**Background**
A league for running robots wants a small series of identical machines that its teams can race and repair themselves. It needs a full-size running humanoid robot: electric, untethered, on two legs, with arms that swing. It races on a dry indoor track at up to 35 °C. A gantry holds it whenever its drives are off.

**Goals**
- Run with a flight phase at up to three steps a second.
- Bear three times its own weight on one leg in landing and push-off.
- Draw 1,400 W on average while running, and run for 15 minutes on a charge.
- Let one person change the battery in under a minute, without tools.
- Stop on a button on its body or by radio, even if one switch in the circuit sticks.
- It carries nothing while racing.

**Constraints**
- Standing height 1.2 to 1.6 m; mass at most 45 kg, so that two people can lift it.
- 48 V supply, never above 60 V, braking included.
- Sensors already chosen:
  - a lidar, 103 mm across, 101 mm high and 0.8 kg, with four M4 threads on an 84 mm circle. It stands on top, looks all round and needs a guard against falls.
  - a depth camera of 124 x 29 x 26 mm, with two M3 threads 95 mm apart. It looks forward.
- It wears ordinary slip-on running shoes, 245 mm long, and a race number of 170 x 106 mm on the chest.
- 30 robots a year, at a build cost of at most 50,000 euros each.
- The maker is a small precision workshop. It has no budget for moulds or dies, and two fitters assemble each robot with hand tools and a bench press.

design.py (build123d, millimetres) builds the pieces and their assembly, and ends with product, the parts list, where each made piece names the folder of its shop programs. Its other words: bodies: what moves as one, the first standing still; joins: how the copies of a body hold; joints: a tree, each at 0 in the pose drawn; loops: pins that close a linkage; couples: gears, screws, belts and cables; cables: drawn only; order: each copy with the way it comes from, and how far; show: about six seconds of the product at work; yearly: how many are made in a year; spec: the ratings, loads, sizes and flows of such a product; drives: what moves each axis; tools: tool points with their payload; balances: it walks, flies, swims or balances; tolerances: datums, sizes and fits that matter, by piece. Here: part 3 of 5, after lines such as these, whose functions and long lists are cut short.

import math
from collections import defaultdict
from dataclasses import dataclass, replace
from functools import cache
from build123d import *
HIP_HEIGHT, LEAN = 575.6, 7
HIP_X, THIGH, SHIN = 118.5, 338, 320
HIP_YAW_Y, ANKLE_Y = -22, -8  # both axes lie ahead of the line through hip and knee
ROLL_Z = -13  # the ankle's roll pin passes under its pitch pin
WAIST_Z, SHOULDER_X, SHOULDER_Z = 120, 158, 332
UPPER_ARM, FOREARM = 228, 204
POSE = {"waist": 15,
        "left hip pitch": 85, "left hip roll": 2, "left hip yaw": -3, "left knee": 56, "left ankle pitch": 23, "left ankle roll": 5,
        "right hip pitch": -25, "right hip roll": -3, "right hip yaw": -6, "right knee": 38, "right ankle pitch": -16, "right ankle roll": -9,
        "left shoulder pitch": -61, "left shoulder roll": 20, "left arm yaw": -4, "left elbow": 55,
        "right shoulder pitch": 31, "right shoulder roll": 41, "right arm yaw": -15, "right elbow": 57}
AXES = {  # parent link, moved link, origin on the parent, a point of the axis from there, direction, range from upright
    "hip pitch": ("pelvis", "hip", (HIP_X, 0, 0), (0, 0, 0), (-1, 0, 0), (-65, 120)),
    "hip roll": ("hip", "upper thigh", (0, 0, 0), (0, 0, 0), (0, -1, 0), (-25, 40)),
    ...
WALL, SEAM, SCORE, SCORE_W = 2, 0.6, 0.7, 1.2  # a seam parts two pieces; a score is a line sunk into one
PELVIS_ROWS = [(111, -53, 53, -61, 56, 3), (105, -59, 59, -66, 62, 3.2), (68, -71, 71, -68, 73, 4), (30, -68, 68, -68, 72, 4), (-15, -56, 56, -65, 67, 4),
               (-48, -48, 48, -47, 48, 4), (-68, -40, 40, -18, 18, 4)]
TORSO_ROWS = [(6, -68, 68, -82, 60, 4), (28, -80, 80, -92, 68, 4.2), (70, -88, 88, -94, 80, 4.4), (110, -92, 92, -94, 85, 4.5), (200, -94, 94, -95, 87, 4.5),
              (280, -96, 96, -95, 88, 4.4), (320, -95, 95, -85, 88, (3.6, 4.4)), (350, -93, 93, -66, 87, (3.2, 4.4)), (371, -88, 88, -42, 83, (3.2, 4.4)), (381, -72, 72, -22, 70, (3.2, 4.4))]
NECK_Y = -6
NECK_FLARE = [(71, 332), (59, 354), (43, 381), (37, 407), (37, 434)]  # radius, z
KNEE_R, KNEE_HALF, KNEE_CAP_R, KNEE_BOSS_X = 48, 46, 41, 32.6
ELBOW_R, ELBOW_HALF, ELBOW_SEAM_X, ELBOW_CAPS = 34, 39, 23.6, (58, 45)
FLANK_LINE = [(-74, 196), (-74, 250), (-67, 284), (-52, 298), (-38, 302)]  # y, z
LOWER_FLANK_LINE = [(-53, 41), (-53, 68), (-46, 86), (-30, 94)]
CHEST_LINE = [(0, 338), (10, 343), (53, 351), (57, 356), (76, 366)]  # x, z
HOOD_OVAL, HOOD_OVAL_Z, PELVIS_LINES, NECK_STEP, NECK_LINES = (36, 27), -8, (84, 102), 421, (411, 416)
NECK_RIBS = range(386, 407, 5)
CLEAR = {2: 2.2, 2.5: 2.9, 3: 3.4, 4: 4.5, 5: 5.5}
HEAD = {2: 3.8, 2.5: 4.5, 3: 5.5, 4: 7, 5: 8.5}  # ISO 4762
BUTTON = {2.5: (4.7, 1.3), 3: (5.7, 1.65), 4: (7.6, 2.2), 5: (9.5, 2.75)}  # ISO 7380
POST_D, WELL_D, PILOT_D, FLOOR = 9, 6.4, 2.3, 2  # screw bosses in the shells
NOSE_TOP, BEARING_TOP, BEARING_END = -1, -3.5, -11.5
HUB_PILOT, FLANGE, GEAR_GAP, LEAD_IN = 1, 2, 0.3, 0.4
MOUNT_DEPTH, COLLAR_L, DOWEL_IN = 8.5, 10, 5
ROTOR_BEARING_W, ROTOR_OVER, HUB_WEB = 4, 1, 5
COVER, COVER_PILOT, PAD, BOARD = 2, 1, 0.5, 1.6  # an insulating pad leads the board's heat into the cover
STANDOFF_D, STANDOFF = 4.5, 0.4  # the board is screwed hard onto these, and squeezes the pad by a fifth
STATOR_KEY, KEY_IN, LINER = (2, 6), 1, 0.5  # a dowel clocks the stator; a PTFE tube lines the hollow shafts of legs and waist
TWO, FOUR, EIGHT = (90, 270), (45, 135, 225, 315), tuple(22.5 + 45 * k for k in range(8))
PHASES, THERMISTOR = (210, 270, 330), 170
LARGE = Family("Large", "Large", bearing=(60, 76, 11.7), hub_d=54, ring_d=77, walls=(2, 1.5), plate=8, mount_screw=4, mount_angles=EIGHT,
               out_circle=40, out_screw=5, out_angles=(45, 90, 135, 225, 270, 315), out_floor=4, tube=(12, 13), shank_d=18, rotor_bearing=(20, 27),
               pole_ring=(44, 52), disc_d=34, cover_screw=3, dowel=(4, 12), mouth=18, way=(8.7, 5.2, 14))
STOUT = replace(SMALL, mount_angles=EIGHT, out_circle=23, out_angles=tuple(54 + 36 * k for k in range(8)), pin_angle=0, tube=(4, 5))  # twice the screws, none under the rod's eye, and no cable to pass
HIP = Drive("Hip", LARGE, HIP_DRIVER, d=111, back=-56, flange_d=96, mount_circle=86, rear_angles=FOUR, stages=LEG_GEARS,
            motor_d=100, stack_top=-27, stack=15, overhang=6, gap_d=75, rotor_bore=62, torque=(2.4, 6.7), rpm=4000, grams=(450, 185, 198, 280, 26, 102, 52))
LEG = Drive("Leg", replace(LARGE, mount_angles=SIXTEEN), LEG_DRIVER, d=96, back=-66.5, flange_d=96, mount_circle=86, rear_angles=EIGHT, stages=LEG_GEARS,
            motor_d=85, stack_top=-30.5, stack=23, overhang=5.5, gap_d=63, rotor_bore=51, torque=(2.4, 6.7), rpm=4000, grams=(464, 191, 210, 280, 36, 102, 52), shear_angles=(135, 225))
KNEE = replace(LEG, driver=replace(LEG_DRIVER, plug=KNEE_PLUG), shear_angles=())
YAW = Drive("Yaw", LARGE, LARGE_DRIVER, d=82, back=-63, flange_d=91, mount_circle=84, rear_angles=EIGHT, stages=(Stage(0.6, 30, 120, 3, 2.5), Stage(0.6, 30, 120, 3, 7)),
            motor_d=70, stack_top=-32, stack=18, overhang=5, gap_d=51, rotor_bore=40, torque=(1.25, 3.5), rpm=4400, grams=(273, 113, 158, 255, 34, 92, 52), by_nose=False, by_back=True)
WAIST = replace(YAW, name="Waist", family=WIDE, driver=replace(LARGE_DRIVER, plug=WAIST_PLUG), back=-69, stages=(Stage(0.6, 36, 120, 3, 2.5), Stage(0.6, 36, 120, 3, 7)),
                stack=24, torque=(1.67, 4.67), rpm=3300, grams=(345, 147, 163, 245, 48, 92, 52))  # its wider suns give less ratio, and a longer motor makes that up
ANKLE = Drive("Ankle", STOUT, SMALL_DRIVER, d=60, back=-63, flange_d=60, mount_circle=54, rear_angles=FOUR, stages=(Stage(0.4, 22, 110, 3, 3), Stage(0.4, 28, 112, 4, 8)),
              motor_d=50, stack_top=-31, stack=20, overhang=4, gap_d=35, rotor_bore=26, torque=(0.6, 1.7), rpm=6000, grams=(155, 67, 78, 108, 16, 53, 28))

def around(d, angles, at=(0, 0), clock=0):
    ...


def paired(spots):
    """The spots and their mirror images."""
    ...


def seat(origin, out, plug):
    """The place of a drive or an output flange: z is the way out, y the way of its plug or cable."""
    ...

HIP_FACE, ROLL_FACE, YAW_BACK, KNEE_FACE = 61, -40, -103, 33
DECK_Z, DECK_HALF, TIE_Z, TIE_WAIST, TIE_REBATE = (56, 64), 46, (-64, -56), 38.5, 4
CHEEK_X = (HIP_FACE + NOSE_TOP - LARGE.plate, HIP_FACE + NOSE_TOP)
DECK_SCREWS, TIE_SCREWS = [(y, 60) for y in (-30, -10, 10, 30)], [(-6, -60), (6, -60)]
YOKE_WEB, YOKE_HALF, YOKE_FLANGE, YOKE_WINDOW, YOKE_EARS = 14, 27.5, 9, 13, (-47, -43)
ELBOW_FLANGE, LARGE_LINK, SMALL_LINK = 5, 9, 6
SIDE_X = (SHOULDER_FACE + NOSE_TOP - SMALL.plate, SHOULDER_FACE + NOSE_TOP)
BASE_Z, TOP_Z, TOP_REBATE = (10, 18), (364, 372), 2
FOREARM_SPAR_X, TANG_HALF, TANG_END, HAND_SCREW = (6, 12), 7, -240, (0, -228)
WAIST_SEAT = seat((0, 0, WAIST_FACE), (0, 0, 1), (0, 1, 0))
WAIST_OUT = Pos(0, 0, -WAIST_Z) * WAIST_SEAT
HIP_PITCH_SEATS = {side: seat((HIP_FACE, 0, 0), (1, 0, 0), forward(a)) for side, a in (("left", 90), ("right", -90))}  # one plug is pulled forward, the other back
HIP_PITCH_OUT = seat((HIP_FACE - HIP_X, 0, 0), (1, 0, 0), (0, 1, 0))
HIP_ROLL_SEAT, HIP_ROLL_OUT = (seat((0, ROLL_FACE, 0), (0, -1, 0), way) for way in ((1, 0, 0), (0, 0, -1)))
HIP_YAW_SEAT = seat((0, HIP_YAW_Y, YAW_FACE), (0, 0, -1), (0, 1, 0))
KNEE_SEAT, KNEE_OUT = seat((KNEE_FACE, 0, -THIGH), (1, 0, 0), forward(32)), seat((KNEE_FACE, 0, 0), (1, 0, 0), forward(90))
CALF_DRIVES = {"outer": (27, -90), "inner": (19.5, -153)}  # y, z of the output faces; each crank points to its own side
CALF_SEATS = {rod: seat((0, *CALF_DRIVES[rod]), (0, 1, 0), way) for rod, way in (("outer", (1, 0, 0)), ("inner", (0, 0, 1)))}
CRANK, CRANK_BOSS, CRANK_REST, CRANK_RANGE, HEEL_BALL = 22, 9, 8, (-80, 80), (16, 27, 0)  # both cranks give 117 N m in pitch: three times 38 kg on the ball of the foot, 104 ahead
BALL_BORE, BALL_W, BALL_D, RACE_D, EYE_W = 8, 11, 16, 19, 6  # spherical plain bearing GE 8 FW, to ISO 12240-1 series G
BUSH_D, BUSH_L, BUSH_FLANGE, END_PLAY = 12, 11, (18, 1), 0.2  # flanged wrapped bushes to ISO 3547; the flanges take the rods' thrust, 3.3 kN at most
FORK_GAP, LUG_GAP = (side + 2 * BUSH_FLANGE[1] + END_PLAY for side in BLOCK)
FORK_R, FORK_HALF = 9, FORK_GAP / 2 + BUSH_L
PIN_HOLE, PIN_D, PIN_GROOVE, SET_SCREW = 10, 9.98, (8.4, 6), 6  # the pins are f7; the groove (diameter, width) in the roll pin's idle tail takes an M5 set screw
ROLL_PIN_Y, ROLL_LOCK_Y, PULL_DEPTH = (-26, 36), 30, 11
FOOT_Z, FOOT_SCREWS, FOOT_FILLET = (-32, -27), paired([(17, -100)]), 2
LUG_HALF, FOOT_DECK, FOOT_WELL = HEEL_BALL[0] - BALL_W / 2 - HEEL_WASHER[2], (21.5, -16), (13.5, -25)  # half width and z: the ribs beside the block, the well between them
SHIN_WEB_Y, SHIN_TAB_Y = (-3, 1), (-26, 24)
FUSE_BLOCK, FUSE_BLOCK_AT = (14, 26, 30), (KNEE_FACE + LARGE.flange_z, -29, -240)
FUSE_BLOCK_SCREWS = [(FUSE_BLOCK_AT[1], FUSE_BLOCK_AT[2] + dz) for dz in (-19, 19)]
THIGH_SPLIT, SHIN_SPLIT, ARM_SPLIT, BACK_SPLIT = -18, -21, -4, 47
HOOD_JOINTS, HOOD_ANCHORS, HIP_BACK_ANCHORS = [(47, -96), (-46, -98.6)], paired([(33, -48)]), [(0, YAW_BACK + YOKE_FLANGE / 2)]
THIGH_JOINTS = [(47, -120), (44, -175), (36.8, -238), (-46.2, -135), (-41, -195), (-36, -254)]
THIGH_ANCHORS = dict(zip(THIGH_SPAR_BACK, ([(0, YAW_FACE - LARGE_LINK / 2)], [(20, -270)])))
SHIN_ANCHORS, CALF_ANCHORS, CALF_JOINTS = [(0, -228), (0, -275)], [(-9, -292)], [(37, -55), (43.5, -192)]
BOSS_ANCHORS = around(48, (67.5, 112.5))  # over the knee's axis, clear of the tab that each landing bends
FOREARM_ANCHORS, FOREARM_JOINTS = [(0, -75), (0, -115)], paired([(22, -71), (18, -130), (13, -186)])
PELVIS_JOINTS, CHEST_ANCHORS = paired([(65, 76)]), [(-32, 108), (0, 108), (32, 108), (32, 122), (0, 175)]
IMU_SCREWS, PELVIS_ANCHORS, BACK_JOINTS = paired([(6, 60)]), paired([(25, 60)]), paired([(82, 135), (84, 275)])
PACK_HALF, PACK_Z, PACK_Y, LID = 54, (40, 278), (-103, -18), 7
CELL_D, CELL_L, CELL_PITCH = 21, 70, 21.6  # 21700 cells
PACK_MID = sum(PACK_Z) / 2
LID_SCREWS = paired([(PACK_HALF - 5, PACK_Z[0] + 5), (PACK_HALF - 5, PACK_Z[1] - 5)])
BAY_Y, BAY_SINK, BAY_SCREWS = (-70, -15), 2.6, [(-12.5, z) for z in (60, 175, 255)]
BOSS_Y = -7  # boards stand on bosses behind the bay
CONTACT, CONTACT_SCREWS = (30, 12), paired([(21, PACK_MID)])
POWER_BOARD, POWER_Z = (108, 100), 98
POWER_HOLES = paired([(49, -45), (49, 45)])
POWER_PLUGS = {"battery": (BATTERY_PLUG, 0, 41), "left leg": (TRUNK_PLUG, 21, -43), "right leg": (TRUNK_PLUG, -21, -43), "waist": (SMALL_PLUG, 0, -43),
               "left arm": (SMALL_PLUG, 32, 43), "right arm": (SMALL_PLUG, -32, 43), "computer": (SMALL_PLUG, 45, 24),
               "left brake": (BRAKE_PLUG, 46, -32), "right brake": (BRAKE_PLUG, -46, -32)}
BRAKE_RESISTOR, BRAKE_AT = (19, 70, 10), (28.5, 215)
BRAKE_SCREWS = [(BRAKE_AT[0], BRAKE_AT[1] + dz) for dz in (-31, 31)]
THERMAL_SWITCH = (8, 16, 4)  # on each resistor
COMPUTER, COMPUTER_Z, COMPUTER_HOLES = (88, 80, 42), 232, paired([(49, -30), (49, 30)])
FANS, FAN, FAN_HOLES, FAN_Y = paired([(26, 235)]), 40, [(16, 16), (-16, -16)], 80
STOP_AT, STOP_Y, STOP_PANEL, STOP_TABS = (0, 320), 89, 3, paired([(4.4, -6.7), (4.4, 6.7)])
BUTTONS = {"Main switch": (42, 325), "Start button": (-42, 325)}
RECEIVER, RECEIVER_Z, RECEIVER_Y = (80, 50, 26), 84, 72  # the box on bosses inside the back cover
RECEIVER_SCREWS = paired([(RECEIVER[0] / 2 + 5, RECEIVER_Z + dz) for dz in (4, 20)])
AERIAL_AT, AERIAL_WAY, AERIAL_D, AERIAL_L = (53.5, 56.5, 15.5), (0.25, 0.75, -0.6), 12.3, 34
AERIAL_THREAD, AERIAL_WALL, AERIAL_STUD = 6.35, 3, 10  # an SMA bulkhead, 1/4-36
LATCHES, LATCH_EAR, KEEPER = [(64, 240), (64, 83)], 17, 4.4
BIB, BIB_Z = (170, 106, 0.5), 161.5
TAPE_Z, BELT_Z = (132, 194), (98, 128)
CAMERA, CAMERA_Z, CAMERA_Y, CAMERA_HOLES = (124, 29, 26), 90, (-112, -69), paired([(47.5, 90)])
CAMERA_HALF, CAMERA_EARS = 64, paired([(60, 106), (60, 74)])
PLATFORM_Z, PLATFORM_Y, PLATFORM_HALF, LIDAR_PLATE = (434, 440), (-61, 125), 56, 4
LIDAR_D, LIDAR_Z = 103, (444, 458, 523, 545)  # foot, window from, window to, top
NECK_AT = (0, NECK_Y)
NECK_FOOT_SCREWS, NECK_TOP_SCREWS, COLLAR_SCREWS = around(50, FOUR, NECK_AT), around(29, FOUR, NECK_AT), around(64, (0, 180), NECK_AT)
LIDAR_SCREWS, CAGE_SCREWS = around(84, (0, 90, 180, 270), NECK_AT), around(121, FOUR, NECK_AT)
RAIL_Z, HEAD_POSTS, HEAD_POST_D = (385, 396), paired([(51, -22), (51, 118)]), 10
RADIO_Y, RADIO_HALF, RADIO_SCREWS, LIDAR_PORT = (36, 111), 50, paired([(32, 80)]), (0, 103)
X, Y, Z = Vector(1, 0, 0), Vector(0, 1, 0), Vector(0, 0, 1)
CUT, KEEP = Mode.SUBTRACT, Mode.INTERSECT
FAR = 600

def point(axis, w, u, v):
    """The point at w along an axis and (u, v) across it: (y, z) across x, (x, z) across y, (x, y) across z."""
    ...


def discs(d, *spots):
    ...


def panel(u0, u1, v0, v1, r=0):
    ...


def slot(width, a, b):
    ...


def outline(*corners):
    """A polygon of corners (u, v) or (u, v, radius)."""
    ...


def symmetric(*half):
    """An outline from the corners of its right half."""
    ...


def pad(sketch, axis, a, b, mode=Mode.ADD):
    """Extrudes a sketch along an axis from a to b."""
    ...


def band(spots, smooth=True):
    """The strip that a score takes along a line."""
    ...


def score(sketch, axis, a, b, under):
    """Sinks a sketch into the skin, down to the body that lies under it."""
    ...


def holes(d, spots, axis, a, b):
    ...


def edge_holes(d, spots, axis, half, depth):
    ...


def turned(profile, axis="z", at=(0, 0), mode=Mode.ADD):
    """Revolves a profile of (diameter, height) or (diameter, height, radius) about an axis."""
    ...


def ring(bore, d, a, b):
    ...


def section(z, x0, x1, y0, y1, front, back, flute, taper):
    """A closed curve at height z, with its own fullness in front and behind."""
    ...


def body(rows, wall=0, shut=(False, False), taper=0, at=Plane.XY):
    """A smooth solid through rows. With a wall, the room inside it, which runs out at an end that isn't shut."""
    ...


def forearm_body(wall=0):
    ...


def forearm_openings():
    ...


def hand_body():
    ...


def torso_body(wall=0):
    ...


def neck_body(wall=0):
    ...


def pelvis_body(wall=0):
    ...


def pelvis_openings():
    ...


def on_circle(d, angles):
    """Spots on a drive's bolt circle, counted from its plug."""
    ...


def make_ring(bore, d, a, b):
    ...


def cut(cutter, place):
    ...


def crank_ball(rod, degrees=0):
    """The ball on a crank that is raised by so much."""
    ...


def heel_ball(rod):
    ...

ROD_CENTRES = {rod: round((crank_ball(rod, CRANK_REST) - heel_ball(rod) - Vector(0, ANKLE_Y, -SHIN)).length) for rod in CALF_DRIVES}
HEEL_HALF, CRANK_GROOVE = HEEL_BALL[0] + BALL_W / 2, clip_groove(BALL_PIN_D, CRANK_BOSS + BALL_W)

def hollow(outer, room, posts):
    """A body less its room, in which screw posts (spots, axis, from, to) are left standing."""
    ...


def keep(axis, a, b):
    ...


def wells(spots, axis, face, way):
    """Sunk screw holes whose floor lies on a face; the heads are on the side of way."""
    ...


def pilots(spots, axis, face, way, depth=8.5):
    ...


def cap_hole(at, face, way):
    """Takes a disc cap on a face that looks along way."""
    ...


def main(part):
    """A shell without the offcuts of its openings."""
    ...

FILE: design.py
@cache
def forearm_shell():
    with BuildPart() as room:
        add(forearm_body(WALL))
        pad(outline((-13, -31), (-13, -34), (-40, -55.6), (-40, -31)), "x", -FAR, ELBOW_SEAM_X + 4 + WALL, CUT)  # a wall closes the crook
    with BuildPart() as part:
        hollow(forearm_body(), room.part, [(FOREARM_JOINTS, "x", -FAR, FAR), (FOREARM_ANCHORS, "x", FOREARM_SPAR_X[1], FAR)])
        forearm_openings()
    return part.part


@cache
def make_left_outer_forearm():
    with BuildPart() as part:
        add(forearm_shell())
        keep("x", ARM_SPLIT, FAR)
        pilots(FOREARM_JOINTS, "x", ARM_SPLIT, 1)
        pilots(FOREARM_ANCHORS, "x", FOREARM_SPAR_X[1], 1)
        cap_hole((0, 0), ELBOW_HALF, 1)
    return main(part)


@cache
def make_left_inner_forearm():
    with BuildPart() as part:
        add(forearm_shell())
        keep("x", -FAR, ARM_SPLIT)
        wells(FOREARM_JOINTS, "x", ARM_SPLIT, -1)
    return main(part)


@cache
def make_left_hand():
    with BuildPart() as part:
        add(hand_body())
        pad(panel(FOREARM_SPAR_X[0], FOREARM_SPAR_X[1] + 0.3, -TANG_HALF - 0.2, TANG_HALF + 0.2), "z", TANG_END - 1, -FOREARM, CUT)
        wells([HAND_SCREW], "x", FOREARM_SPAR_X[0], -1)
    return main(part)


@cache
def pelvis_shell():
    with BuildPart() as outer:
        add(pelvis_body())
        score(Sketch() + [panel(-24, 90, z, z + SCORE_W) for z in PELVIS_LINES], "x", -90, 90, body(PELVIS_ROWS, SCORE))
        pad(symmetric((CAMERA_HALF, CAMERA_Y[1], 2), (CAMERA_HALF, -48, 2), (52, -26)), "z", CAMERA_Z - 20, CAMERA_Z + 20)  # pad for the camera
    with BuildPart() as part:
        hollow(outer.part, pelvis_body(WALL), [(PELVIS_JOINTS, "y", -11, FAR), *((PELVIS_ANCHORS, "y", s * DECK_HALF, s * FAR) for s in (1, -1))])
        pelvis_openings()
        holes(YAW.d + 14, [(0, 0)], "z", 100, FAR)
        pad(panel(-13, 13, TIE_Z[0] - 0.5, -50), "x", -FAR, FAR, CUT)
    return part.part


def make_pelvis_front():
    with BuildPart() as part:
        add(pelvis_shell())
        keep("y", -FAR, 0)
        wells(PELVIS_ANCHORS, "y", -DECK_HALF, -1)
        pilots(PELVIS_JOINTS, "y", 0, -1)
        pilots(CAMERA_EARS, "y", CAMERA_Y[1], 1)
        for s in (1, -1):  # louvres
            pad(Sketch() + [panel(-65, -50, z, z + 1.6) for z in range(CAMERA_Z - 10, CAMERA_Z + 10, 4)], "x", s * (CAMERA_HALF - 1.5), s * FAR, CUT)
        holes(12, [(0, CAMERA_Z - 6)], "y", -FAR, -50)
    return main(part)


def make_pelvis_back():
    with BuildPart() as part:
        add(pelvis_shell())
        keep("y", 0, FAR)
        wells(PELVIS_ANCHORS, "y", DECK_HALF, 1)
        wells(PELVIS_JOINTS, "y", 0, 1)
    return main(part)


def camera_outline(more=0):
    reach = (CAMERA[0] - CAMERA[1]) / 2
    return slot(CAMERA[1] + 2 * more, (-reach, CAMERA_Z), (reach, CAMERA_Z))


CAMERA_BACK = CAMERA_Y[0] + 1 + CAMERA[2]


def make_camera_housing():
    with BuildPart() as part:
        pad(camera_outline(2.5), "y", *CAMERA_Y)
        fillet(part.edges().group_by(Axis.Y)[0], 1)
        pad(panel(-CAMERA_HALF, CAMERA_HALF, CAMERA_Z - 20, CAMERA_Z + 20, 4), "y", CAMERA_Y[1] - FLOOR, CAMERA_Y[1])
        pad(camera_outline(0.3), "y", CAMERA_Y[0], CAMERA_BACK, CUT)
        pad(camera_outline(0.3), "y", CAMERA_BACK + 3, CAMERA_Y[1], CUT)
        holes(CLEAR[3], CAMERA_HOLES, "y", *CAMERA_Y)
        holes(14, [(0, CAMERA_Z - 4)], "y", *CAMERA_Y)
        wells(CAMERA_EARS, "y", CAMERA_Y[1], -1)
    return part.part


def pack_outline(more=0):
    return panel(-PACK_HALF - more, PACK_HALF + more, PACK_Z[0] - more, PACK_Z[1] + more, 5 + more)


def pack_key(more=0):
    """The rib that lets the battery in one way only"""
    return panel(20 - more, 26 + more, PACK_Z[0] - 1.5 - more, PACK_Z[0] + 1)


def girdle(more, low, high):
    """The torso's outline between two heights, grown by more."""
    (z0, *a), (z1, *b) = TORSO_ROWS[3], TORSO_ROWS[4]
    rows = [(z, *(u + (v - u) * (z - z0) / (z1 - z0) + more * s for u, v, s in zip(a, b, (-1, 1, -1, 1))), a[4], a[4], 0, 0) for z in (low, high)]
    return Solid.make_loft([section(*row) for row in rows])


@cache
def torso_shell():
    with BuildPart() as outer:
        add(torso_body())
        under = body(TORSO_ROWS, SCORE, (True, True))
        score(band([*((-x, z) for x, z in CHEST_LINE[:0:-1]), *CHEST_LINE], smooth=False), "y", -110, -20, under)
        score(band(FLANK_LINE) + band(LOWER_FLANK_LINE) + panel(-49, 20, 24, 36, 3), "x", -110, 110, under)  # edge of the side panels, and the hollows under them
        add(neck_body())
        for low, high in ((NECK_STEP, FAR), *((z, z + SCORE_W) for z in NECK_LINES)):
            turned(ring(2 * (NECK_FLARE[-1][0] - SCORE), 90, low, high), at=NECK_AT, mode=CUT)
        add(girdle(3, *BELT_Z))  # raised belt
        for s in (1, -1):
            pad(panel(s * 50, s * 79, 59, 264, 3), "y", PACK_Y[0], -60)  # rails for the latches
        pad(panel(-68, 68, 272, 306, 4), "y", -98, -60)  # brow over the battery
        pad(panel(-58, 58, 30, 50, 4), "y", -97, -60)
        pad(discs(45, STOP_AT) + discs(30, *BUTTONS.values()), "y", 70, STOP_Y)
    with BuildPart() as room:
        add(torso_body(WALL))
        add(neck_body(WALL))
        pad(discs(28, STOP_AT, *BUTTONS.values()), "y", STOP_Y - STOP_PANEL, FAR, CUT)
        for x, z in FANS:
            pad(panel(x - 21, x + 21, z - 21, z + 21, 3), "y", FAN_Y, FAR, CUT)
        pad(discs(POST_D, *COLLAR_SCREWS), "z", 420, FAR, CUT)
    with BuildPart() as part:
        hollow(outer.part, room.part, [(BACK_JOINTS, "y", -FAR, FAR), (RECEIVER_SCREWS, "y", RECEIVER_Y, FAR), *((CHEST_ANCHORS, "x", s * SIDE_X[1], s * FAR) for s in (1, -1))])
    return part.part


COLLAR_D, COLLAR_AT, COLLAR_Z = 118, (0, -18), 325
CHEST_VENTS = paired([(x + 6 * (k % 2), 316 + 10 * k) for k, row in enumerate([(40, 54, 68), (36, 50, 64), (44, 58, 72), (44, 58)]) for x in row] + [(76, 284), (78, 300), (60, 365)])


def make_chest_shell():
    with BuildPart() as part:
        add(torso_shell())
        keep("y", -FAR, BACK_SPLIT)
        pad(slot(COLLAR_D, COLLAR_AT, (0, BACK_SPLIT)), "z", COLLAR_Z, FAR, CUT)  # open to the back: the chest comes off with head and hanging arms in place
        for s in (1, -1):
            pad(discs(82, (0, SHOULDER_Z)) + slot(36, (0, SHOULDER_Z), (BACK_SPLIT, SHOULDER_Z)), "x", s * 70, s * FAR, CUT)
        pad(slot(93, (0, 0), (0, 60)), "z", 0, 20, CUT)
        pad(panel(-SIDE_X[1] - 3, SIDE_X[1] + 3, -47, 60, 10), "z", BASE_Z[0] - 0.5, 20, CUT)
        pad(pack_outline(1) + pack_key(1), "y", -FAR, -50, CUT)
        pad(panel(-62, 62, 285, 301, 3), "y", -FAR, -96, CUT)
        pad(discs(3.5, (-19, 289), (-19, 297)) + panel(2, 20, 286, 300, 2), "y", -FAR, -95, CUT)
        holes(5, CHEST_VENTS, "y", -FAR, -20)
        pilots(BACK_JOINTS, "y", BACK_SPLIT, -1)
        pilots([(x, z + dz) for x, z in paired(LATCHES) for dz in (LATCH_EAR, -LATCH_EAR)], "y", PACK_Y[0], 1, 9)
        for s in (1, -1):
            wells(CHEST_ANCHORS, "x", s * SIDE_X[1], s)
            holes(3, [(PACK_Y[0] + 5, z) for z in (70, 89, 123)], "x", s * 74, s * 80)  # in the flanks of the latch rails
    return main(part)


AERIAL_SEAT = Plane(AERIAL_AT, z_dir=AERIAL_WAY).location


def make_back_cover():
    with BuildPart() as part:
        add(torso_shell())
        keep("y", BACK_SPLIT, FAR)
        wells(BACK_JOINTS, "y", BACK_SPLIT, 1)
        for x, z in FANS:  # grilles
            pad(Sketch() + [slot(3.5, (x - w, z + dz), (x + w, z + dz)) for dz, w in ((-12, 9), (-6, 15), (0, 16), (6, 15), (12, 9))], "y", 70, FAR, CUT)
            pilots([(x + u, z + v) for u, v in FAN_HOLES], "y", FAN_Y, 1, 10)
        holes(16.4, [STOP_AT, *BUTTONS.values()], "y", 70, FAR)
        holes(24, [STOP_AT, *BUTTONS.values()], "y", 70, STOP_Y - STOP_PANEL)
        pad(slot(9, (0, 40), (0, 58)), "z", 360, FAR, CUT)  # radio cable
        pilots(RECEIVER_SCREWS, "y", RECEIVER_Y, 1, 7.5)
        add(Solid.make_cylinder(8.5, AERIAL_WALL + 2).moved(AERIAL_SEAT * Pos(0, 0, -AERIAL_WALL)))  # a seat square to the aerial
        cut(turned([(0, -AERIAL_WALL), (6.6, -AERIAL_WALL), (6.6, 0), (AERIAL_D + 0.6, 0), (AERIAL_D + 0.6, 20), (0, 20)], mode=Mode.PRIVATE), AERIAL_SEAT)
    return main(part)


def make_collar():
    with BuildPart() as part:
        add(torso_shell())
        pad(slot(COLLAR_D - 2 * SEAM, COLLAR_AT, (0, BACK_SPLIT)), "z", COLLAR_Z, FAR, KEEP)
        keep("y", -FAR, BACK_SPLIT - SEAM)
        score(Sketch() + [panel(-60, 60, z, z + SCORE_W) for z in NECK_RIBS], "x", -60, 60, neck_body(SCORE))
        holes(5, [(0, -69), *paired([(41, -42)])], "z", COLLAR_Z, FAR)
        pilots(COLLAR_SCREWS, "z", PLATFORM_Z[0], -1)
    return main(part)


@cache
def make_left_side_tape():
    with BuildPart() as part:
        add(body(TORSO_ROWS).moved(Pos(0.5, 0, 0)))
        pad(panel(-76, BACK_SPLIT - 2, *TAPE_Z), "x", 60, FAR, KEEP)
        add(body(TORSO_ROWS), mode=CUT)
    return part.part


def make_bib():
    with BuildPart() as part:
        pad(panel(-BIB[0] / 2, BIB[0] / 2, -BIB[1] / 2, BIB[1] / 2), "z", 0, BIB[2])
    return part.part


def make_cage():
    foot, top = LIDAR_Z[0], LIDAR_Z[3] + 2
    with BuildPart() as post:
        pad(outline((55, foot), (66, foot), (69, top - 35, 80), (62, top + 7, 4), (48, top + 7), (48, top), (56, top, 2), (58, top - 35, 80)), "y", -16, 16)
        pad(symmetric((11, foot), (11, foot + 4), (6, foot + 12, 10), (6, top - 16, 16), (16, top), (16, top + 7)), "x", 0, FAR, KEEP)
    with BuildPart() as part:
        turned(ring(80, 108, top, top + 7), at=NECK_AT)
        for a in FOUR:
            add(post.part.moved(Pos(*NECK_AT) * Rot(0, 0, a)))
        pilots(CAGE_SCREWS, "z", foot, 1, 10)
        holes(4.5, around(106, FOUR, NECK_AT), "z", top + 3, top + 7)
    return part.part


# ---------------------------------------------------------------- battery
CELLS_HALF = (1.5 * CELL_PITCH + CELL_D / 2 + 0.1, 4.5 * CELL_PITCH + CELL_D / 2 + 0.1)


def contact_outline(more=0):
    return panel(-CONTACT[0] / 2 - more, CONTACT[0] / 2 + more, PACK_MID - CONTACT[1] / 2 - more, PACK_MID + CONTACT[1] / 2 + more)


def make_battery_bay():
    bosses = [(x, POWER_Z + z) for x, z in POWER_HOLES] + [(x, COMPUTER_Z + z) for x, z in COMPUTER_HOLES] + CONTACT_SCREWS
    with BuildPart() as part:
        pad(pack_outline(2.8), "y", *BAY_Y)
        for y, z in BAY_SCREWS:
            for s in (1, -1):
                pad(panel(y - 12, y + 5, z - 6, z + 6, 2), "x", s * (SIDE_X[0] - 12), s * SIDE_X[0])
        pad(pack_key(2), "y", *BAY_Y)
        pad(discs(POST_D - 2, *bosses), "y", BAY_Y[1], BOSS_Y)
        pad(pack_outline(0.5), "y", BAY_Y[0], PACK_Y[1], CUT)
        chamfer(part.faces().sort_by(Axis.Y)[0].inner_wires()[0].edges(), 1)
        pad(pack_key(0.6), "y", BAY_Y[0], PACK_Y[1], CUT)
        pad(contact_outline(0.3), "y", *BAY_Y, CUT)
        pilots(bosses, "y", BOSS_Y, -1, 9)
        edge_holes(PILOT_D, BAY_SCREWS, "x", SIDE_X[0], 9)
    return part.part


def make_battery_case():
    front = PACK_Y[0] + LID
    with BuildPart() as part:
        pad(pack_outline() + pack_key(), "y", front, PACK_Y[1])
        pad(pack_outline(-WALL), "y", front, PACK_Y[1] - WALL, CUT)
        pad(discs(POST_D, *LID_SCREWS), "y", front, PACK_Y[1])
        for s in (1, -1):  # ribs that hold the cells from all four sides
            for k in (-1.5, -0.5, 0.5, 1.5):
                x, z = k * CELL_PITCH, PACK_MID + 3 * k * CELL_PITCH
                pad(panel(s * (CELLS_HALF[0] + 0.3), s * (PACK_HALF - 1), z - 1, z + 1), "y", front, PACK_Y[1])
                pad(panel(x - 1, x + 1, PACK_MID + s * (CELLS_HALF[1] + 0.3), PACK_MID + s * (PACK_Z[1] - PACK_MID - 1)), "y", front, PACK_Y[1])
        pad(contact_outline(0.3), "y", PACK_Y[1] - WALL, PACK_Y[1], CUT)
        pilots(LID_SCREWS, "y", front, 1)
    return part.part


def make_battery_lid():
    with BuildPart() as part:
        pad(pack_outline(), "y", PACK_Y[0], PACK_Y[0] + LID)
        for low, high in ((52, 73), (76, 97), (220, 236), (239, 255)):  # ribbed front
            pad(Sketch() + [panel(x - 7, x + 7, low, high, 1.5) for x in (-25.5, -8.5, 8.5, 25.5)], "y", PACK_Y[0], PACK_Y[0] + LID - WALL, CUT)
        pad(panel(-38, 38, 261, 272, 3), "y", PACK_Y[0], PACK_Y[0] + LID - WALL, CUT)  # finger grip
        for x, z in paired([(x - 19, z) for x, z in LATCHES]):  # keepers, with ramps for the levers
            pad(Pos(PACK_Y[0], z) * outline((0, -10), (1 - KEEPER, -10), (-KEEPER, -5), (-KEEPER, 5), (1 - KEEPER, 10), (0, 10)), "x", x - 7, x + 7)
        pad(discs(54, (0, 128)) - discs(50, (0, 128)), "y", PACK_Y[0], PACK_Y[0] + 1, CUT)
        wells(LID_SCREWS, "y", PACK_Y[0] + LID, -1)
    return part.part


def make_cell_block():
    front, back = PACK_Y[0] + LID, PACK_Y[1] - WALL
    spots = [((i - 1.5) * CELL_PITCH, PACK_MID + (k - 4.5) * CELL_PITCH) for i in range(4) for k in range(10)][1:]
    with BuildPart() as part:
        pad(discs(CELL_D, *spots), "y", front, front + CELL_L)
        pad(panel(-CELLS_HALF[0], CELLS_HALF[0], PACK_MID - CELLS_HALF[1], PACK_MID + CELLS_HALF[1]), "y", front + CELL_L, back)  # holder, tabs and monitor
        pad(contact_outline(), "y", back, PACK_Y[1])
    return part.part


def make_battery_contact():
    with BuildPart() as part:
        pad(contact_outline(), "y", PACK_Y[1], BOSS_Y)
        pad(slot(CONTACT[1], *CONTACT_SCREWS), "y", BOSS_Y, BOSS_Y + 2)
        holes(CLEAR[3], CONTACT_SCREWS, "y", BOSS_Y, BOSS_Y + 2)
    return part.part


def make_latch_base():
    with BuildPart() as part:
        pad(slot(12, (0, -LATCH_EAR), (0, LATCH_EAR)), "z", 0, 1.5)
        pad(panel(-7, 9, -12, 12, 2), "z", 0, 9)
        turned([(0, 9), (6, 9), (6, 11.1), (15, 11.1), (15, 15, 2.5), (0, 15)])  # sprung rivet
        holes(CLEAR[3], [(0, LATCH_EAR), (0, -LATCH_EAR)], "z", 0, 1.5)
    return part.part


def make_latch_lever():
    with BuildPart() as part:
        pad(outline((9, -9, 6), (9, 9, 6), (-10, 12, 8), (-21, 28, 4.5), (-28, 0, 10), (-21, -28, 4.5), (-10, -12, 8)), "z", 9, 11)
        pad(panel(-24, -14, -7, 7, 2), "z", KEEPER, 9)  # bears on the battery
        holes(6.1, [(0, 0)], "z", 9, 11)
        holes(4, [(-19, 16), (-19, -16)], "z", 9, 11)
    return part.part


# ---------------------------------------------------------------- bought units
def make_lidar_base():
    with BuildPart() as part:
        turned([(0, LIDAR_Z[0]), (LIDAR_D, LIDAR_Z[0], 1.5), (LIDAR_D, LIDAR_Z[1]), (0, LIDAR_Z[1])], at=NECK_AT)
        holes(4, LIDAR_SCREWS, "z", LIDAR_Z[0], LIDAR_Z[0] + 8)
    return part.part


def make_lidar_window():
    with BuildPart() as part:
        pad(discs(LIDAR_D - 1, NECK_AT), "z", LIDAR_Z[1], LIDAR_Z[2])
    return part.part


def make_lidar_top():
    with BuildPart() as part:
        turned([(0, LIDAR_Z[2]), (LIDAR_D, LIDAR_Z[2]), (LIDAR_D, LIDAR_Z[3], 3), (0, LIDAR_Z[3])], at=NECK_AT)
        pad(discs(10, (0, NECK_Y + 33)), "z", LIDAR_Z[3], LIDAR_Z[3] + 10)  # cable gland
        pad(panel(-30, 22, -FAR, NECK_Y) - discs(LIDAR_D - 1, NECK_AT), "z", LIDAR_Z[2] + 4, LIDAR_Z[3] - 5, CUT)  # sunk panel
    return part.part


def make_camera():
    with BuildPart() as part:
        pad(camera_outline(), "y", CAMERA_BACK - CAMERA[2], CAMERA_BACK)
        holes(10, [(x, CAMERA_Z) for x in (-47.5, 0, 32, 47.5)], "y", CAMERA_Y[0], CAMERA_Y[0] + 2)
        holes(3, CAMERA_HOLES, "y", CAMERA_BACK - 6, CAMERA_BACK)
    return part.part


def make_radio():
    with BuildPart() as part:
        pad(panel(-RADIO_HALF, RADIO_HALF, *RADIO_Y, 6), "z", RAIL_Z[1] + 1, PLATFORM_Z[0])
        for d, y in ((26, 54), (18, 86)):  # capped aerial sockets
            turned([(0, -55), (d - 8, -55), (d - 8, -57), (d, -57, 1.5), (d, 57, 1.5), (d - 8, 57), (d - 8, 55), (0, 55)], "x", (y, 412))
        holes(4, RADIO_SCREWS, "z", PLATFORM_Z[0] - 8, PLATFORM_Z[0])
    return part.part


def make_computer():
    (w, h, deep), z = COMPUTER, COMPUTER_Z
    with BuildPart() as part:
        pad(panel(-54, 54, z - h / 2, z + h / 2, 4), "y", BOSS_Y, BOSS_Y + 2)
        pad(panel(-w / 2, w / 2, z - h / 2, z + h / 2, 4), "y", BOSS_Y, BOSS_Y + deep)
        pad(Sketch() + [panel(x - 1, x + 1, z - 36, z + 36) for x in range(-36, 37, 8)], "y", BOSS_Y + deep, BOSS_Y + deep + 16)
        holes(CLEAR[3], [(u, z + v) for u, v in COMPUTER_HOLES], "y", BOSS_Y, BOSS_Y + 2)
    return part.part


def make_power_board():
    with BuildPart() as part:
        pad(panel(-POWER_BOARD[0] / 2, POWER_BOARD[0] / 2, -POWER_BOARD[1] / 2, POWER_BOARD[1] / 2), "z", 0, BOARD)
        holes(3.2, POWER_HOLES, "z", 0, BOARD)
        for plug, x, y in POWER_PLUGS.values():
            half, d = plug.pins
            holes(d, [(half - x, y), (-half - x, y)], "z", 0, BOARD)
    return part.part


def make_inertial_unit():
    with BuildPart() as part:
        pad(panel(-12, 12, 55, 92, 2), "y", DECK_HALF, DECK_HALF + 2)
        pad(panel(-12, 12, 68, 92, 2), "y", DECK_HALF, DECK_HALF + 12)
        holes(CLEAR[3], IMU_SCREWS, "y", DECK_HALF, DECK_HALF + 2)
    return part.part


def make_fan():
    with BuildPart() as part:
        pad(panel(-FAN / 2, FAN / 2, -FAN / 2, FAN / 2, 3), "y", -10, 0)
        pad(discs(37.4) - discs(21), "y", -10, 0, CUT)
        pad(Sketch() + [slot(1.5, a, b) for a, b in zip(around(18, range(0, 360, 60)), around(FAN - 2, range(35, 395, 60)))], "y", -8, -2)
        holes(3.5, paired(FAN_HOLES), "y", -10, 0)
    return part.part


def make_stop_button():
    with BuildPart() as part:
        turned([(0, -9.5), (16, -9.5), (16, 0), (20, 0), (20, 5, 1.2), (13, 5), (13, 13), (30, 13, 1.5), (30, 27, 7), (0, 27)])
    return part.part


def make_stop_nut():
    return make_ring(16, 20, -STOP_PANEL - 4, -STOP_PANEL)


def make_stop_contacts():
    with BuildPart() as part:
        pad(panel(-10, 10, -10, 10, 2), "z", -15.5, -9.5)
        pad(panel(-8.8, 8.8, -8.9, 8.9), "z", -28, -15.5)
        pad(Sketch() + [panel(x - 1.4, x + 1.4, y - 0.25, y + 0.25) for x, y in STOP_TABS], "z", -34, -28)
    return part.part


def make_push_button():
    with BuildPart() as part:
        turned([(0, -22), (14, -22), (14, -12), (16, -12), (16, 0), (19, 0), (19, 2, 1), (13, 2), (13, 1.5), (0, 1.5)])
    return part.part


def make_brake_resistor():
    wide, long, high = BRAKE_RESISTOR
    with BuildPart() as part:
        pad(panel(-wide / 2, wide / 2, -long / 2, long / 2, 2), "z", 0, 2.5)
        pad(panel(-wide / 2, wide / 2, 9 - long / 2, long / 2 - 9), "z", 0, high)
        with Locations((0, 0, high + THERMAL_SWITCH[2] / 2)):
            Box(*THERMAL_SWITCH)
        holes(CLEAR[3], [(0, z - BRAKE_AT[1]) for _, z in BRAKE_SCREWS], "z", 0, high)
    return part.part


def make_fuse_block():
    high, wide, long = FUSE_BLOCK
    ears = [(0, z - FUSE_BLOCK_AT[2]) for _, z in FUSE_BLOCK_SCREWS]
    with BuildPart() as part:
        pad(slot(9, *ears), "z", 0, 2)
        pad(panel(-wide / 2, wide / 2, -long / 2, long / 2, 1), "z", 0, high)
        holes(CLEAR[3], ears, "z", 0, 2)
    return part.part


def make_stop_receiver():
    (wide, high, deep), z = RECEIVER, RECEIVER_Z
    with BuildPart() as part:
        pad(panel(-wide / 2, wide / 2, z - high / 2, z + high / 2, 4), "y", RECEIVER_Y - deep, RECEIVER_Y)
        pad(panel(-wide / 2 - 10, wide / 2 + 10, z - 1, z + high / 2, 3), "y", RECEIVER_Y - 3, RECEIVER_Y)
        holes(CLEAR[3], RECEIVER_SCREWS, "y", RECEIVER_Y - 3, RECEIVER_Y)
    return part.part

def make_stop_aerial():
    ribs = [corner for z in (12, 18, 24) for corner in ((AERIAL_D, z - 1), (AERIAL_D - 1.2, z), (AERIAL_D, z + 1))]
    with BuildPart() as part:
        turned([(0, -AERIAL_STUD), (AERIAL_THREAD, -AERIAL_STUD), (AERIAL_THREAD, 0), (AERIAL_D, 0), *ribs, (AERIAL_D, AERIAL_L, 3), (0, AERIAL_L)])
    return part.part


def make_aerial_nut():
    with BuildPart() as part:
        with BuildSketch(Plane.XY.offset(-AERIAL_WALL)):
            RegularPolygon(4.75, 6, major_radius=False)
            Circle(AERIAL_THREAD / 2, mode=CUT)
        extrude(amount=-2.5)
    return part.part


@cache
def make_screw(name):
    kind, size = name.split()
    d, length = map(float, size.lstrip("M").split("x"))
    across_head, high = (HEAD[d], d) if kind == "ISO4762" else BUTTON[d] if kind == "ISO7380" else (5.5, 2.4)
    crown = [(across_head, high)] if kind == "ISO4762" else [(across_head, high * 0.3), (across_head * 0.55, high)]
    tip = [(0.6, -length), (d, 2.3 - length)] if kind == "TAPPING" else [(d, -length)]
    with BuildPart() as part:
        turned([(0, -length), *tip, (d, 0), (across_head, 0), *crown, (0, high)])
        with BuildSketch(Plane.XY.offset(high)):
            RegularPolygon(d * (0.45 if kind == "ISO4762" else 0.36), 6)
        extrude(amount=-high * 0.55, mode=CUT)
    return part.part


def make_set_screw():
    with BuildPart() as part:
        turned([(0, -SET_SCREW), (3.8, -SET_SCREW), (5, 0.6 - SET_SCREW), (5, 0), (0, 0)])
        with BuildSketch():
            RegularPolygon(1.25, 6, major_radius=False)
        extrude(amount=-3, mode=CUT)
    return part.part


def make_dowel(d, length):
    c = LEAD_IN
    with BuildPart() as part:
        turned([(0, 0), (d - c, 0), (d, c), (d, length - c), (d - c, length), (0, length)])
    return part.part


def make_right(left):
    """The right-hand twin of a left-hand piece."""
    return mirror(left, Plane.YZ)


SIDES = ("left", "right")


def sided(side, link):
    return link if link in ("pelvis", "torso") else f"{side} {link}"


def flipped(side, v):
    return Vector(v) if side == "left" else Vector(-Vector(v).X, Vector(v).Y, Vector(v).Z)


FRAMES = {"pelvis": Pos(0, 0, HIP_HEIGHT) * Rot(0, 0, -POSE["waist"]) * Rot(LEAN, 0, 0)}
FRAMES["torso"] = FRAMES["pelvis"] * Pos(0, 0, WAIST_Z) * Rot(0, 0, POSE["waist"])
for side in SIDES:
    for joint, (parent, link, origin, pivot, way, _) in AXES.items():
        swing = Location((0, 0, 0), flipped(side, way), POSE[f"{side} {joint}"] * (1 if side == "left" else -1))
        FRAMES[sided(side, link)] = FRAMES[sided(side, parent)] * Pos(flipped(side, origin)) * Pos(pivot) * swing * Pos(-Vector(pivot))


# ---------------------------------------------------------------- assembly, bench by bench
PLACES, BODIES, JOINS, JOINTS, COUPLES, LOOPS, MOTORS = defaultdict(list), defaultdict(list, pelvis=[]), [], [], [], [], []
TURNED_OVER = {"Hip bracket": Rot(0, 180, 0), "Shoulder yoke": Rot(0, 180, 0), "Pelvis cheek": Rot(0, 0, 180), "Torso side": Rot(0, 0, 180), "Forearm spar": Rot(0, 0, 180),
               "Latch base": Rot(0, 0, 180), "Latch lever": Rot(0, 0, 180)}  # one piece serves both sides
TAPPER, LONG_TAPPER, SHELL_SCREW = "TAPPING 2.9x9.5", "TAPPING 2.9x13", "ISO7380 M3x6"


def listed(v):
    return [round(c, 4) for c in v]


def spot(side, link, p):
    return listed((FRAMES[sided(side, link)] * Pos(flipped(side, p))).position)


def heading(side, link, v):
    return listed((Vector(spot(side, link, Vector(v) * 1000)) - FRAMES[sided(side, link)].position).normalized())


def out_of(place):
    return place.z_axis.direction


def hinge(name, on, moves, side, link, at, way, **more):
    axis = heading(side, link, Vector(way) * (1 if side == "left" else -1))
    JOINTS.append({"name": name, "type": "hinge", "on": on, "moves": moves, "at": spot(side, link, at), "axis": axis, **more})


class Bench:
    """A sub-assembly. Places and ways are given on the left link; the right side is their mirror image."""

    def __init__(self, name, side, link, body=None):
        self.name, self.side, self.link, self.body, self.steps = name, side, link, body, []

    def on(self, link, side=None, body=None):
        """The same bench, working on another link."""
        other = Bench(self.name, side or self.side, link, body)
        other.steps = self.steps
        return other

    def copy(self, piece, place=Location(), body=None, within=Location()):
        """within: a further place inside a unit that both sides share, and that is not mirrored."""
        piece = piece.format(self.side.capitalize())
        if self.side == "right":
            place = Plane(flipped("right", place.position), x_dir=-flipped("right", place.x_axis.direction), z_dir=flipped("right", out_of(place))).location
            place *= TURNED_OVER.get(piece, Location())
        PLACES[piece].append(FRAMES[sided(self.side, self.link)] * place * within)
        name = f"{piece}-{len(PLACES[piece])}"
        BODIES[body or self.body or sided(self.side, self.link)].append(name)
        return name

    def step(self, copies, way=None, travel=120):
        self.steps.append({"put": copies, **({"from": heading(self.side, self.link, way), "travel": travel} if way else {})})
        return copies

    def put(self, piece, way=None, place=Location(), travel=120, body=None, **joins):
        name, = self.step([self.copy(piece, place, body)], way, travel)
        JOINS.extend([name, other, how] for how, other in joins.items())
        return name

    def by_way(self, *moves):
        """The last step's way in, as straight moves from its place outward."""
        self.steps[-1]["path"] = [listed(Vector(heading(self.side, self.link, move)) * move.length) for move in moves]

    def clip(self, d, at, way, gap):
        self.put(f"Circlip {d}", way, seat(at, way, -gap), 4)

    def fit(self, other, way=None, travel=120):
        self.steps.append({"group": other.name, "steps": other.steps})
        self.step(["@" + other.name], way, travel)

    def screws(self, kind, spots, axis, face, sign, place=Location(), body=None, room=8):
        """Screws whose heads bear on a face, on the side of sign."""
        places = [place * Plane(point(axis, face, *s), z_dir=point(axis, sign, 0, 0)).location for s in spots]
        self.step([self.copy("Screw " + kind, p, body) for p in places], out_of(places[0]), float(kind.split("x")[1]) + room)

    def bolt_output(self, family, place, link=None):
        """Sunk screws; or, where the cable leaves a link straight through a grommet, screws on its face."""
        floor = (LARGE_LINK if family is LARGE else SMALL_LINK) if link else family.out_floor
        length = {(5, 4): 12, (5, 9): 16, (3, 3): 10, (3, 6): 12}[family.out_screw, floor]
        self.screws(f"ISO4762 M{family.out_screw}x{length}", on_circle(family.out_circle, family.out_angles), "z", floor, 1, place)
        if link:
            self.put(f"{family.name} grommet", out_of(place), place, 12, press=link)

    def line_groove(self, place, link, *starts):
        for y in (LARGE.cable_hole / 2 + 1, *starts):
            self.put("Groove liner", out_of(place), place * Pos(0, y, 0), 15, press=link)

    def mount(self, joint, drive, place, moved, out, flange=0, travel=60):
        """Builds a drive and bolts it to this link, by its nose or, through a flange, from behind."""
        f = drive.family
        self.fit(build_drive(self, joint, drive, place, moved, out, not flange), out_of(place) * (1 if flange else -1), travel)
        if flange:
            kind = "ISO4762 M3x20" if flange > 6 else "ISO4762 M3x12" if f.cover_screw == 3 else "ISO7380 M2.5x12"
            self.screws(kind, on_circle(drive.rear_circle, drive.rear_angles), "z", drive.back - flange, -1, place)
        else:
            self.screws(f"ISO4762 M{f.mount_screw}x{f.plate + 6}", drive.mounts, "z", NOSE_TOP - f.mount_screw, 1, place)


def build_drive(host, joint, drive, place, moved, out, by_nose):
    """One joint drive. moved works on the driven link, where the output flange lies at out."""
    f, driver, size, side = drive.family, drive.driver, drive.name, host.side
    name = joint if joint == "waist" else f"{side} {joint}"
    front, rear, spinning = out_of(place), -out_of(place), f"{name} rotor"
    case = Bench(f"{name} drive", side, host.link)
    housing = case.put("Hip drum" if joint == "hip roll" else f"{size} drive housing", None, place)
    case.put("Stator key", -place.y_axis.direction, place * Plane(point("y", KEY_IN - drive.motor_d / 2, *drive.key_at), z_dir=-Y).location, 10, press=housing)
    stator = case.put(f"{size} motor stator", rear, place, 50, glue=housing)
    race, gear, carrier = case.copy(f"{size} output bearing outer ring", place), case.copy(f"{size} ring gear", place), moved.copy(f"{size} planet carrier", out)
    case.step([race, moved.copy(f"{size} output bearing inner ring", out), carrier, gear], front, 60)
    if by_nose:
        case.screws("ISO7380 M2.5x8", on_circle(drive.mount_circle, TWO), "z", f.flange_z - FLANGE, 1, place)
    else:
        case.screws(f"ISO4762 M{f.mount_screw}x10", drive.mounts, "z", f.flange_z, 1, place)
        for x, y in on_circle(drive.rear_circle, TWO):
            case.put(f"{f.name} dowel", rear, place * Pos(x, y, drive.back + COVER + DOWEL_IN - f.dowel[1]), 12, press=housing)
    for x, y in drive.shear_pins:
        case.put("Hip dowel", front, place * Pos(x, y, f.housing_z - DOWEL_IN), 20, press=housing)
    case.put(f"{f.name} output seal", front, place, 10, press=race)

    shaft, core = Bench(f"{name} sun set", side, host.link, spinning), Bench(f"{name} rotor set", side, host.link, spinning)
    sun = shaft.put(f"{size} sun shaft", None, place)
    for k in (1, 2):  # pressed on by their inner rings; the outer rings slide into the gearhead, with a retainer that warmth undoes
        at = place * Pos(0, 0, drive.races_top - k * ROTOR_BEARING_W)
        outer, inner = shaft.step([case.copy(f"{f.shaft} rotor bearing outer ring", at), shaft.copy(f"{f.shaft} rotor bearing inner ring", at)], rear, 25)
        JOINS.extend([[inner, sun, "press"], [outer, gear, "glue"]])
    hub = core.put(f"{size} rotor hub", None, place)
    rotor = core.put(f"{size} motor rotor", front, place, 35, glue=hub)
    core.fit(shaft, front, 35)
    core.put(f"{f.name} rotor encoder ring", rear, place * Pos(0, 0, drive.board_top), 10, glue=hub)
    case.fit(core, rear, 50)
    case.step([disc := moved.copy(f"{size if f is STOUT else f.shaft} output encoder ring", out * Pos(0, 0, drive.board_top))], rear, 15)
    if f.name == LARGE.name:
        JOINS.append([*case.step([moved.copy(f"{size} shaft liner", out)], front, 70), carrier, "press"])

    lid = Bench(f"{name} cover set", side, host.link)
    twin = YAW if drive is WAIST else drive
    cover = lid.put(f"{twin.name} drive cover", None, place * Pos(0, 0, drive.back - twin.back))
    lid.put(f"{driver.name} thermal pad", front, place * Pos(0, 0, drive.board_z - STANDOFF), 25)
    card, level = Bench(f"{name} board set", side, host.link), place * Pos(0, 0, drive.board_z)
    board = card.put(f"{driver.name} driver board", None, level)
    sockets = [card.copy(f"{f.name} motor socket", level * Pos(*at)) for at in driver.phases]
    sockets.append(card.copy("Thermistor socket", level, within=Rot(0, 0, THERMISTOR) * Pos(driver.leads[0] / 2, 0)))
    sockets.append(card.copy(driver.plug.name, level * Pos(0, driver.plug_r) * Rot(0, 180, 0)))
    JOINS.extend([socket, board, "solder"] for socket in sockets)
    card.step(sockets[:-1], rear, 8)
    lid.fit(card, front, 25)
    lid.step([lid.copy("Screw ISO4762 M2x5", place, within=Pos(x, y, drive.board_top)) for x, y in driver.screws], front, 13)
    lid.step(sockets[-1:], rear, 12)
    if f.name == LARGE.name:
        lid.put("Cover bush", rear, place * Pos(0, 0, drive.back), 10, press=cover)
    case.fit(lid, rear, 25)
    if by_nose:
        case.screws(f"ISO7380 M{f.cover_screw}x8", on_circle(drive.rear_circle, drive.cover_angles), "z", drive.back, -1, place)

    JOINS.extend([[sun, hub, "press"], [disc, carrier, "glue"]])
    way = AXES[joint][4] if joint in AXES else front
    hinge(spinning, sided(side, host.link), spinning, side, host.link, (place * Pos(0, 0, drive.races_top - ROTOR_BEARING_W)).position, way)
    COUPLES.append({"follows": spinning, "drive": name, "ratio": drive.ratio, "between": [sun, carrier], "unit": True})
    MOTORS.append({"joint": name, "by": [stator, rotor], "rated": drive.output[0], "peak": drive.output[1], "speed": round(6 * drive.rpm / drive.ratio), "brake": False})
    return case


def build_pelvis():
    pelvis = Bench("robot", "left", "pelvis")
    pelvis.put("Pelvis deck")
    pelvis.mount("waist", WAIST, WAIST_SEAT, pelvis.on("torso"), WAIST_OUT, flange=4)
    pelvis.put("Inertial unit", Y)
    pelvis.screws(SHELL_SCREW, IMU_SCREWS, "y", DECK_HALF + 2, 1)
    for side in SIDES:
        cheek, here = Bench(f"{side} cheek", side, "pelvis"), pelvis.on("pelvis", side)
        cheek.put("Pelvis cheek")
        cheek.mount("hip pitch", HIP, HIP_PITCH_SEATS[side], cheek.on("hip"), HIP_PITCH_OUT)
        here.fit(cheek, X)
        here.screws("ISO4762 M4x12", DECK_SCREWS, "x", CHEEK_X[1], 1)
        if side == "left":
            here.put("Pelvis tie", -Z)
        here.screws("ISO7380 M4x12", TIE_SCREWS, "x", CHEEK_X[1] - TIE_REBATE, 1)
    return pelvis


def close_pelvis(pelvis):
    for piece, s in (("Pelvis back", 1), ("Pelvis front", -1)):
        pelvis.put(piece, Y * s)
        pelvis.screws(SHELL_SCREW, PELVIS_ANCHORS, "y", s * (DECK_HALF + FLOOR), s)
    pelvis.screws(TAPPER, PELVIS_JOINTS, "y", FLOOR, 1)
    camera = Bench("camera set", "left", "pelvis")
    camera.put("Camera housing")
    camera.put("Depth camera", -Y)
    camera.screws("ISO7380 M3x8", CAMERA_HOLES, "y", CAMERA_BACK + 3, 1)
    pelvis.fit(camera, -Y)
    pelvis.screws(TAPPER, CAMERA_EARS, "y", CAMERA_Y[1] - FLOOR, -1)


def linkage(side, rod):
    heel = flipped(side, (FRAMES[f"{side} shin"].inverse() * Pos(spot(side, "foot", heel_ball(rod)))).position)
    low, high = -85, 85
    while high - low > 1e-6:
        mid = (low + high) / 2
        low, high = (mid, high) if (crank_ball(rod, mid) - heel).length < ROD_CENTRES[rod] else (low, mid)
    return low, heel


def build_shin(side):
    shin = Bench(f"{side} lower leg", side, "shin")
    spar = shin.put("{} shin spar")
    shin.line_groove(KNEE_OUT, spar)
    for s in (1, -1):
        shin.put("Ankle bush", None, Plane((s * FORK_GAP / 2, ANKLE_Y, -SHIN), z_dir=X * -s).location, press=spar)
        shin.by_way(X * -s * (BUSH_L + 2), Z * -25)
    cross, ankle, foot, lock = Bench(f"{side} ankle cross", side, "ankle"), shin.on("ankle"), shin.on("foot"), PIN_GROOVE[0] / 2 + SET_SCREW
    block = cross.put("Ankle block")
    for s in (1, -1):
        cross.put("Ankle bush", Y * s, Plane((0, s * BUSH_L, ROLL_Z), z_dir=Y * s).location, 15, press=block)
    ankle.fit(cross, -Z, 30)
    ankle.put("Ankle pin", X, Rot(0, 90, 0), 55)  # it floats between its circlips, as a piston pin does
    for s in (1, -1):
        ankle.clip(PIN_HOLE, X * s * (FORK_HALF + END_PLAY), X * s, Z)
    plate = foot.put("Foot plate", -Z, travel=40)
    foot.put("Roll pin", Y, Plane((0, 0, ROLL_Z), z_dir=Y).location, 65)
    foot.screws(f"ISO4026 M5x{SET_SCREW}", [(0, ROLL_LOCK_Y)], "z", ROLL_Z - lock, -1)
    foot.put("Foot filler", -Z)
    foot.screws(LONG_TAPPER, FOOT_SCREWS, "z", FOOT_Z[1], 1)
    cranks = []
    for rod, s in (("outer", 1), ("inner", -1)):
        (raised, heel), place, crank = linkage(side, rod), CALF_SEATS[rod], shin.on("shin", body=f"{side} {rod} ankle crank")
        top = crank_ball(rod, raised)
        out = seat(place.position, Y, Vector(top.X, 0, top.Z - place.position.Z))
        hinge(crank.body, f"{side} shin", crank.body, side, "shin", place.position, Y, range=sorted(round(s * (raised - end)) for end in CRANK_RANGE))
        shin.mount(f"{rod} ankle crank", ANKLE, place, crank, out)
        axis, other, lever = ("pitch", "roll", HEEL_BALL[1] / CRANK) if rod == "outer" else ("roll", "pitch", HEEL_BALL[0] / CRANK)
        motor = MOTORS[-1]  # each ankle axis names one motor, but the two share both cranks: together for pitch, against each other for roll
        motor.update({"joint": f"{side} ankle {axis}", "with": f"{side} ankle {other}", "speed": round(motor["speed"] / lever)},
                     **{rating: math.floor(2 * lever * motor[rating]) for rating in ("rated", "peak")})
        arm = Bench(f"{crank.body} set", side, "shin", crank.body)
        web = arm.put("Ankle crank", None, out)
        pin = arm.put("Crank pin", -Y, out * Pos(0, CRANK, 0), 25, press=web)
        cranks.append((rod, s, crank, arm, out, pin, top, heel))
    heel_balls = []
    for rod, s, crank, arm, out, pin, top, heel in cranks:
        link, along = Bench(f"{side} {rod} ankle link", side, "shin", f"{side} {rod} ankle rod"), (top - heel).normalized()
        place, balls = seat(heel, along, Y), []
        bar = link.put(f"{rod.capitalize()} push rod", None, place)
        for eye, holder, ball in ((place * Pos(0, 0, ROD_CENTRES[rod]) * Rot(-90, 0, 0), crank, Plane(top, z_dir=Y)), (place * Rot(0, 90, 0), foot, Plane(heel_ball(rod), z_dir=X))):
            race, ball = link.step([link.copy("Rod bearing ring", eye), holder.copy("Rod bearing ball", ball.location)], out_of(eye), 15)
            JOINS.append([race, bar, "press"])
            balls.append(ball)
        arm.fit(link, Y, 15)  # pressed on at the bench, with the pin's head on the anvil
        JOINS.append([balls[0], pin, "press"])
        heel_balls.append(balls[1])
        arm.clip(BALL_BORE, top + Y * BALL_W / 2, Y, Vector(-top.X, 0, CALF_DRIVES[rod][1] - top.Z))
        JOINTS.append({"name": link.body, "type": "ball", "on": crank.body, "moves": link.body, "at": spot(side, "shin", top), "axis": heading(side, "shin", along)})
        LOOPS.append({"between": [link.body, f"{side} foot"], "type": "ball", "at": spot(side, "shin", heel), "axis": heading(side, "foot", X)})
    for rod, s, crank, arm, out, *_ in reversed(cranks):  # the inner one first: the outer rod passes over its crank
        crank.fit(arm, Y, 40)
        crank.bolt_output(STOUT, out)
        foot.put("Heel washer", Y, Plane((s * LUG_HALF, *HEEL_BALL[1:]), z_dir=X * s).location, 25)
    pin = foot.put("Heel pin", X, Plane((0, *HEEL_BALL[1:]), z_dir=X).location, 50, press=plate)
    JOINS.extend([ball, pin, "press"] for ball in heel_balls)
    for s in (1, -1):
        foot.clip(BALL_BORE, (s * HEEL_HALF, *HEEL_BALL[1:]), X * s, Y)
    return shin


def build_leg(robot, side):
    hip, upper, thigh, shin, foot = (robot.on(link, side) for link in ("hip", "upper thigh", "thigh", "shin", "foot"))
    bracket = hip.put("Hip bracket", X)
    hip.bolt_output(LARGE, HIP_PITCH_OUT)
    hip.line_groove(HIP_PITCH_OUT, bracket)
    hip.mount("hip roll", LEG, HIP_ROLL_SEAT, upper, HIP_ROLL_OUT, travel=120)
    hip.put("Hip cap", Y, HIP_ROLL_SEAT * Pos(0, 0, LEG.back), 60)
    hip.screws("ISO7380 M3x10", on_circle(LEG.rear_circle, LEG.cap_angles), "z", LEG.back - 3, -1, HIP_ROLL_SEAT)

    leg = Bench(f"{side} leg", side, "upper thigh")
    thigh, shin = leg.on("thigh"), leg.on("shin")
    leg.line_groove(HIP_ROLL_OUT, leg.put("Thigh yoke"), 36)
    leg.mount("hip yaw", YAW, HIP_YAW_SEAT, thigh, HIP_YAW_SEAT, flange=YOKE_FLANGE)
    spar = thigh.put("{} thigh spar", -Z)
    thigh.bolt_output(LARGE, HIP_YAW_SEAT, spar)
    thigh.put("Ankle fuse block", -X, seat(FUSE_BLOCK_AT, -X, Z))
    thigh.screws("ISO7380 M3x8", FUSE_BLOCK_SCREWS, "x", FUSE_BLOCK_AT[0] - 2, -1)
    thigh.mount("knee", KNEE, KNEE_SEAT, shin, KNEE_OUT)
    thigh.put("{} thigh back", Y)
    for y, spots in THIGH_ANCHORS.items():
        thigh.screws(SHELL_SCREW, spots, "y", y + FLOOR, 1)
    thigh.put("{} thigh front", -Y)
    thigh.screws(TAPPER, THIGH_JOINTS, "y", THIGH_SPLIT + FLOOR, 1)
    thigh.put("Inner knee cap", -X, KNEE_SEAT * Pos(0, 0, LEG.back))
    thigh.screws("ISO7380 M3x10", on_circle(LEG.rear_circle, LEG.cap_angles), "z", LEG.back - 3, -1, KNEE_SEAT)
    shin.fit(build_shin(side), X)
    shin.bolt_output(LARGE, KNEE_OUT)
    shin.put("{} shin front", -Y, travel=55)
    shin.screws(LONG_TAPPER, SHIN_ANCHORS, "y", SHIN_WEB_Y[1], 1)
    calf = shin.put("{} outer calf", X)
    shin.screws(SHELL_SCREW, BOSS_ANCHORS, "x", KNEE_FACE + LARGE_LINK + FLOOR, 1)
    shin.put("{} inner calf", -X)
    shin.screws(TAPPER, CALF_JOINTS, "x", -FLOOR, -1)
    shin.screws(SHELL_SCREW, CALF_ANCHORS, "x", -FORK_HALF - FLOOR, -1)
    shin.put("Outer knee cap", X, Plane((KNEE_HALF, 0, 0), z_dir=X).location, snap=calf)
    upper.fit(leg, -Y, 150)
    upper.bolt_output(LARGE, HIP_ROLL_OUT)
    upper.put("{} hip hood", -Y)
    upper.screws(LONG_TAPPER, HOOD_ANCHORS, "y", YOKE_EARS[1], 1)
    upper.put("{} hip back", Y)
    upper.screws(SHELL_SCREW, HIP_BACK_ANCHORS, "y", HIP_YAW_Y + YAW.d / 2 + FLOOR, 1)
    upper.screws(TAPPER, HOOD_JOINTS, "y", THIGH_SPLIT + FLOOR, 1)
    shoe = [foot.copy(f"Shoe {part}") for part in ("midsole", "upper", "outsole")]
    foot.step(shoe[::2], -Z, 40)
    foot.steps.append({"put": [shoe[1]], "in_place": "opened"})  # the shoe goes on as one, its knitted upper stretched over the foot
    JOINS.append([shoe[0], f"Foot filler-{SIDES.index(side) + 1}", "glue"])  # double-sided tape, so that a worn shoe peels off


POWER_SEAT = Plane((0, BOSS_Y, POWER_Z), x_dir=-X, z_dir=Y).location
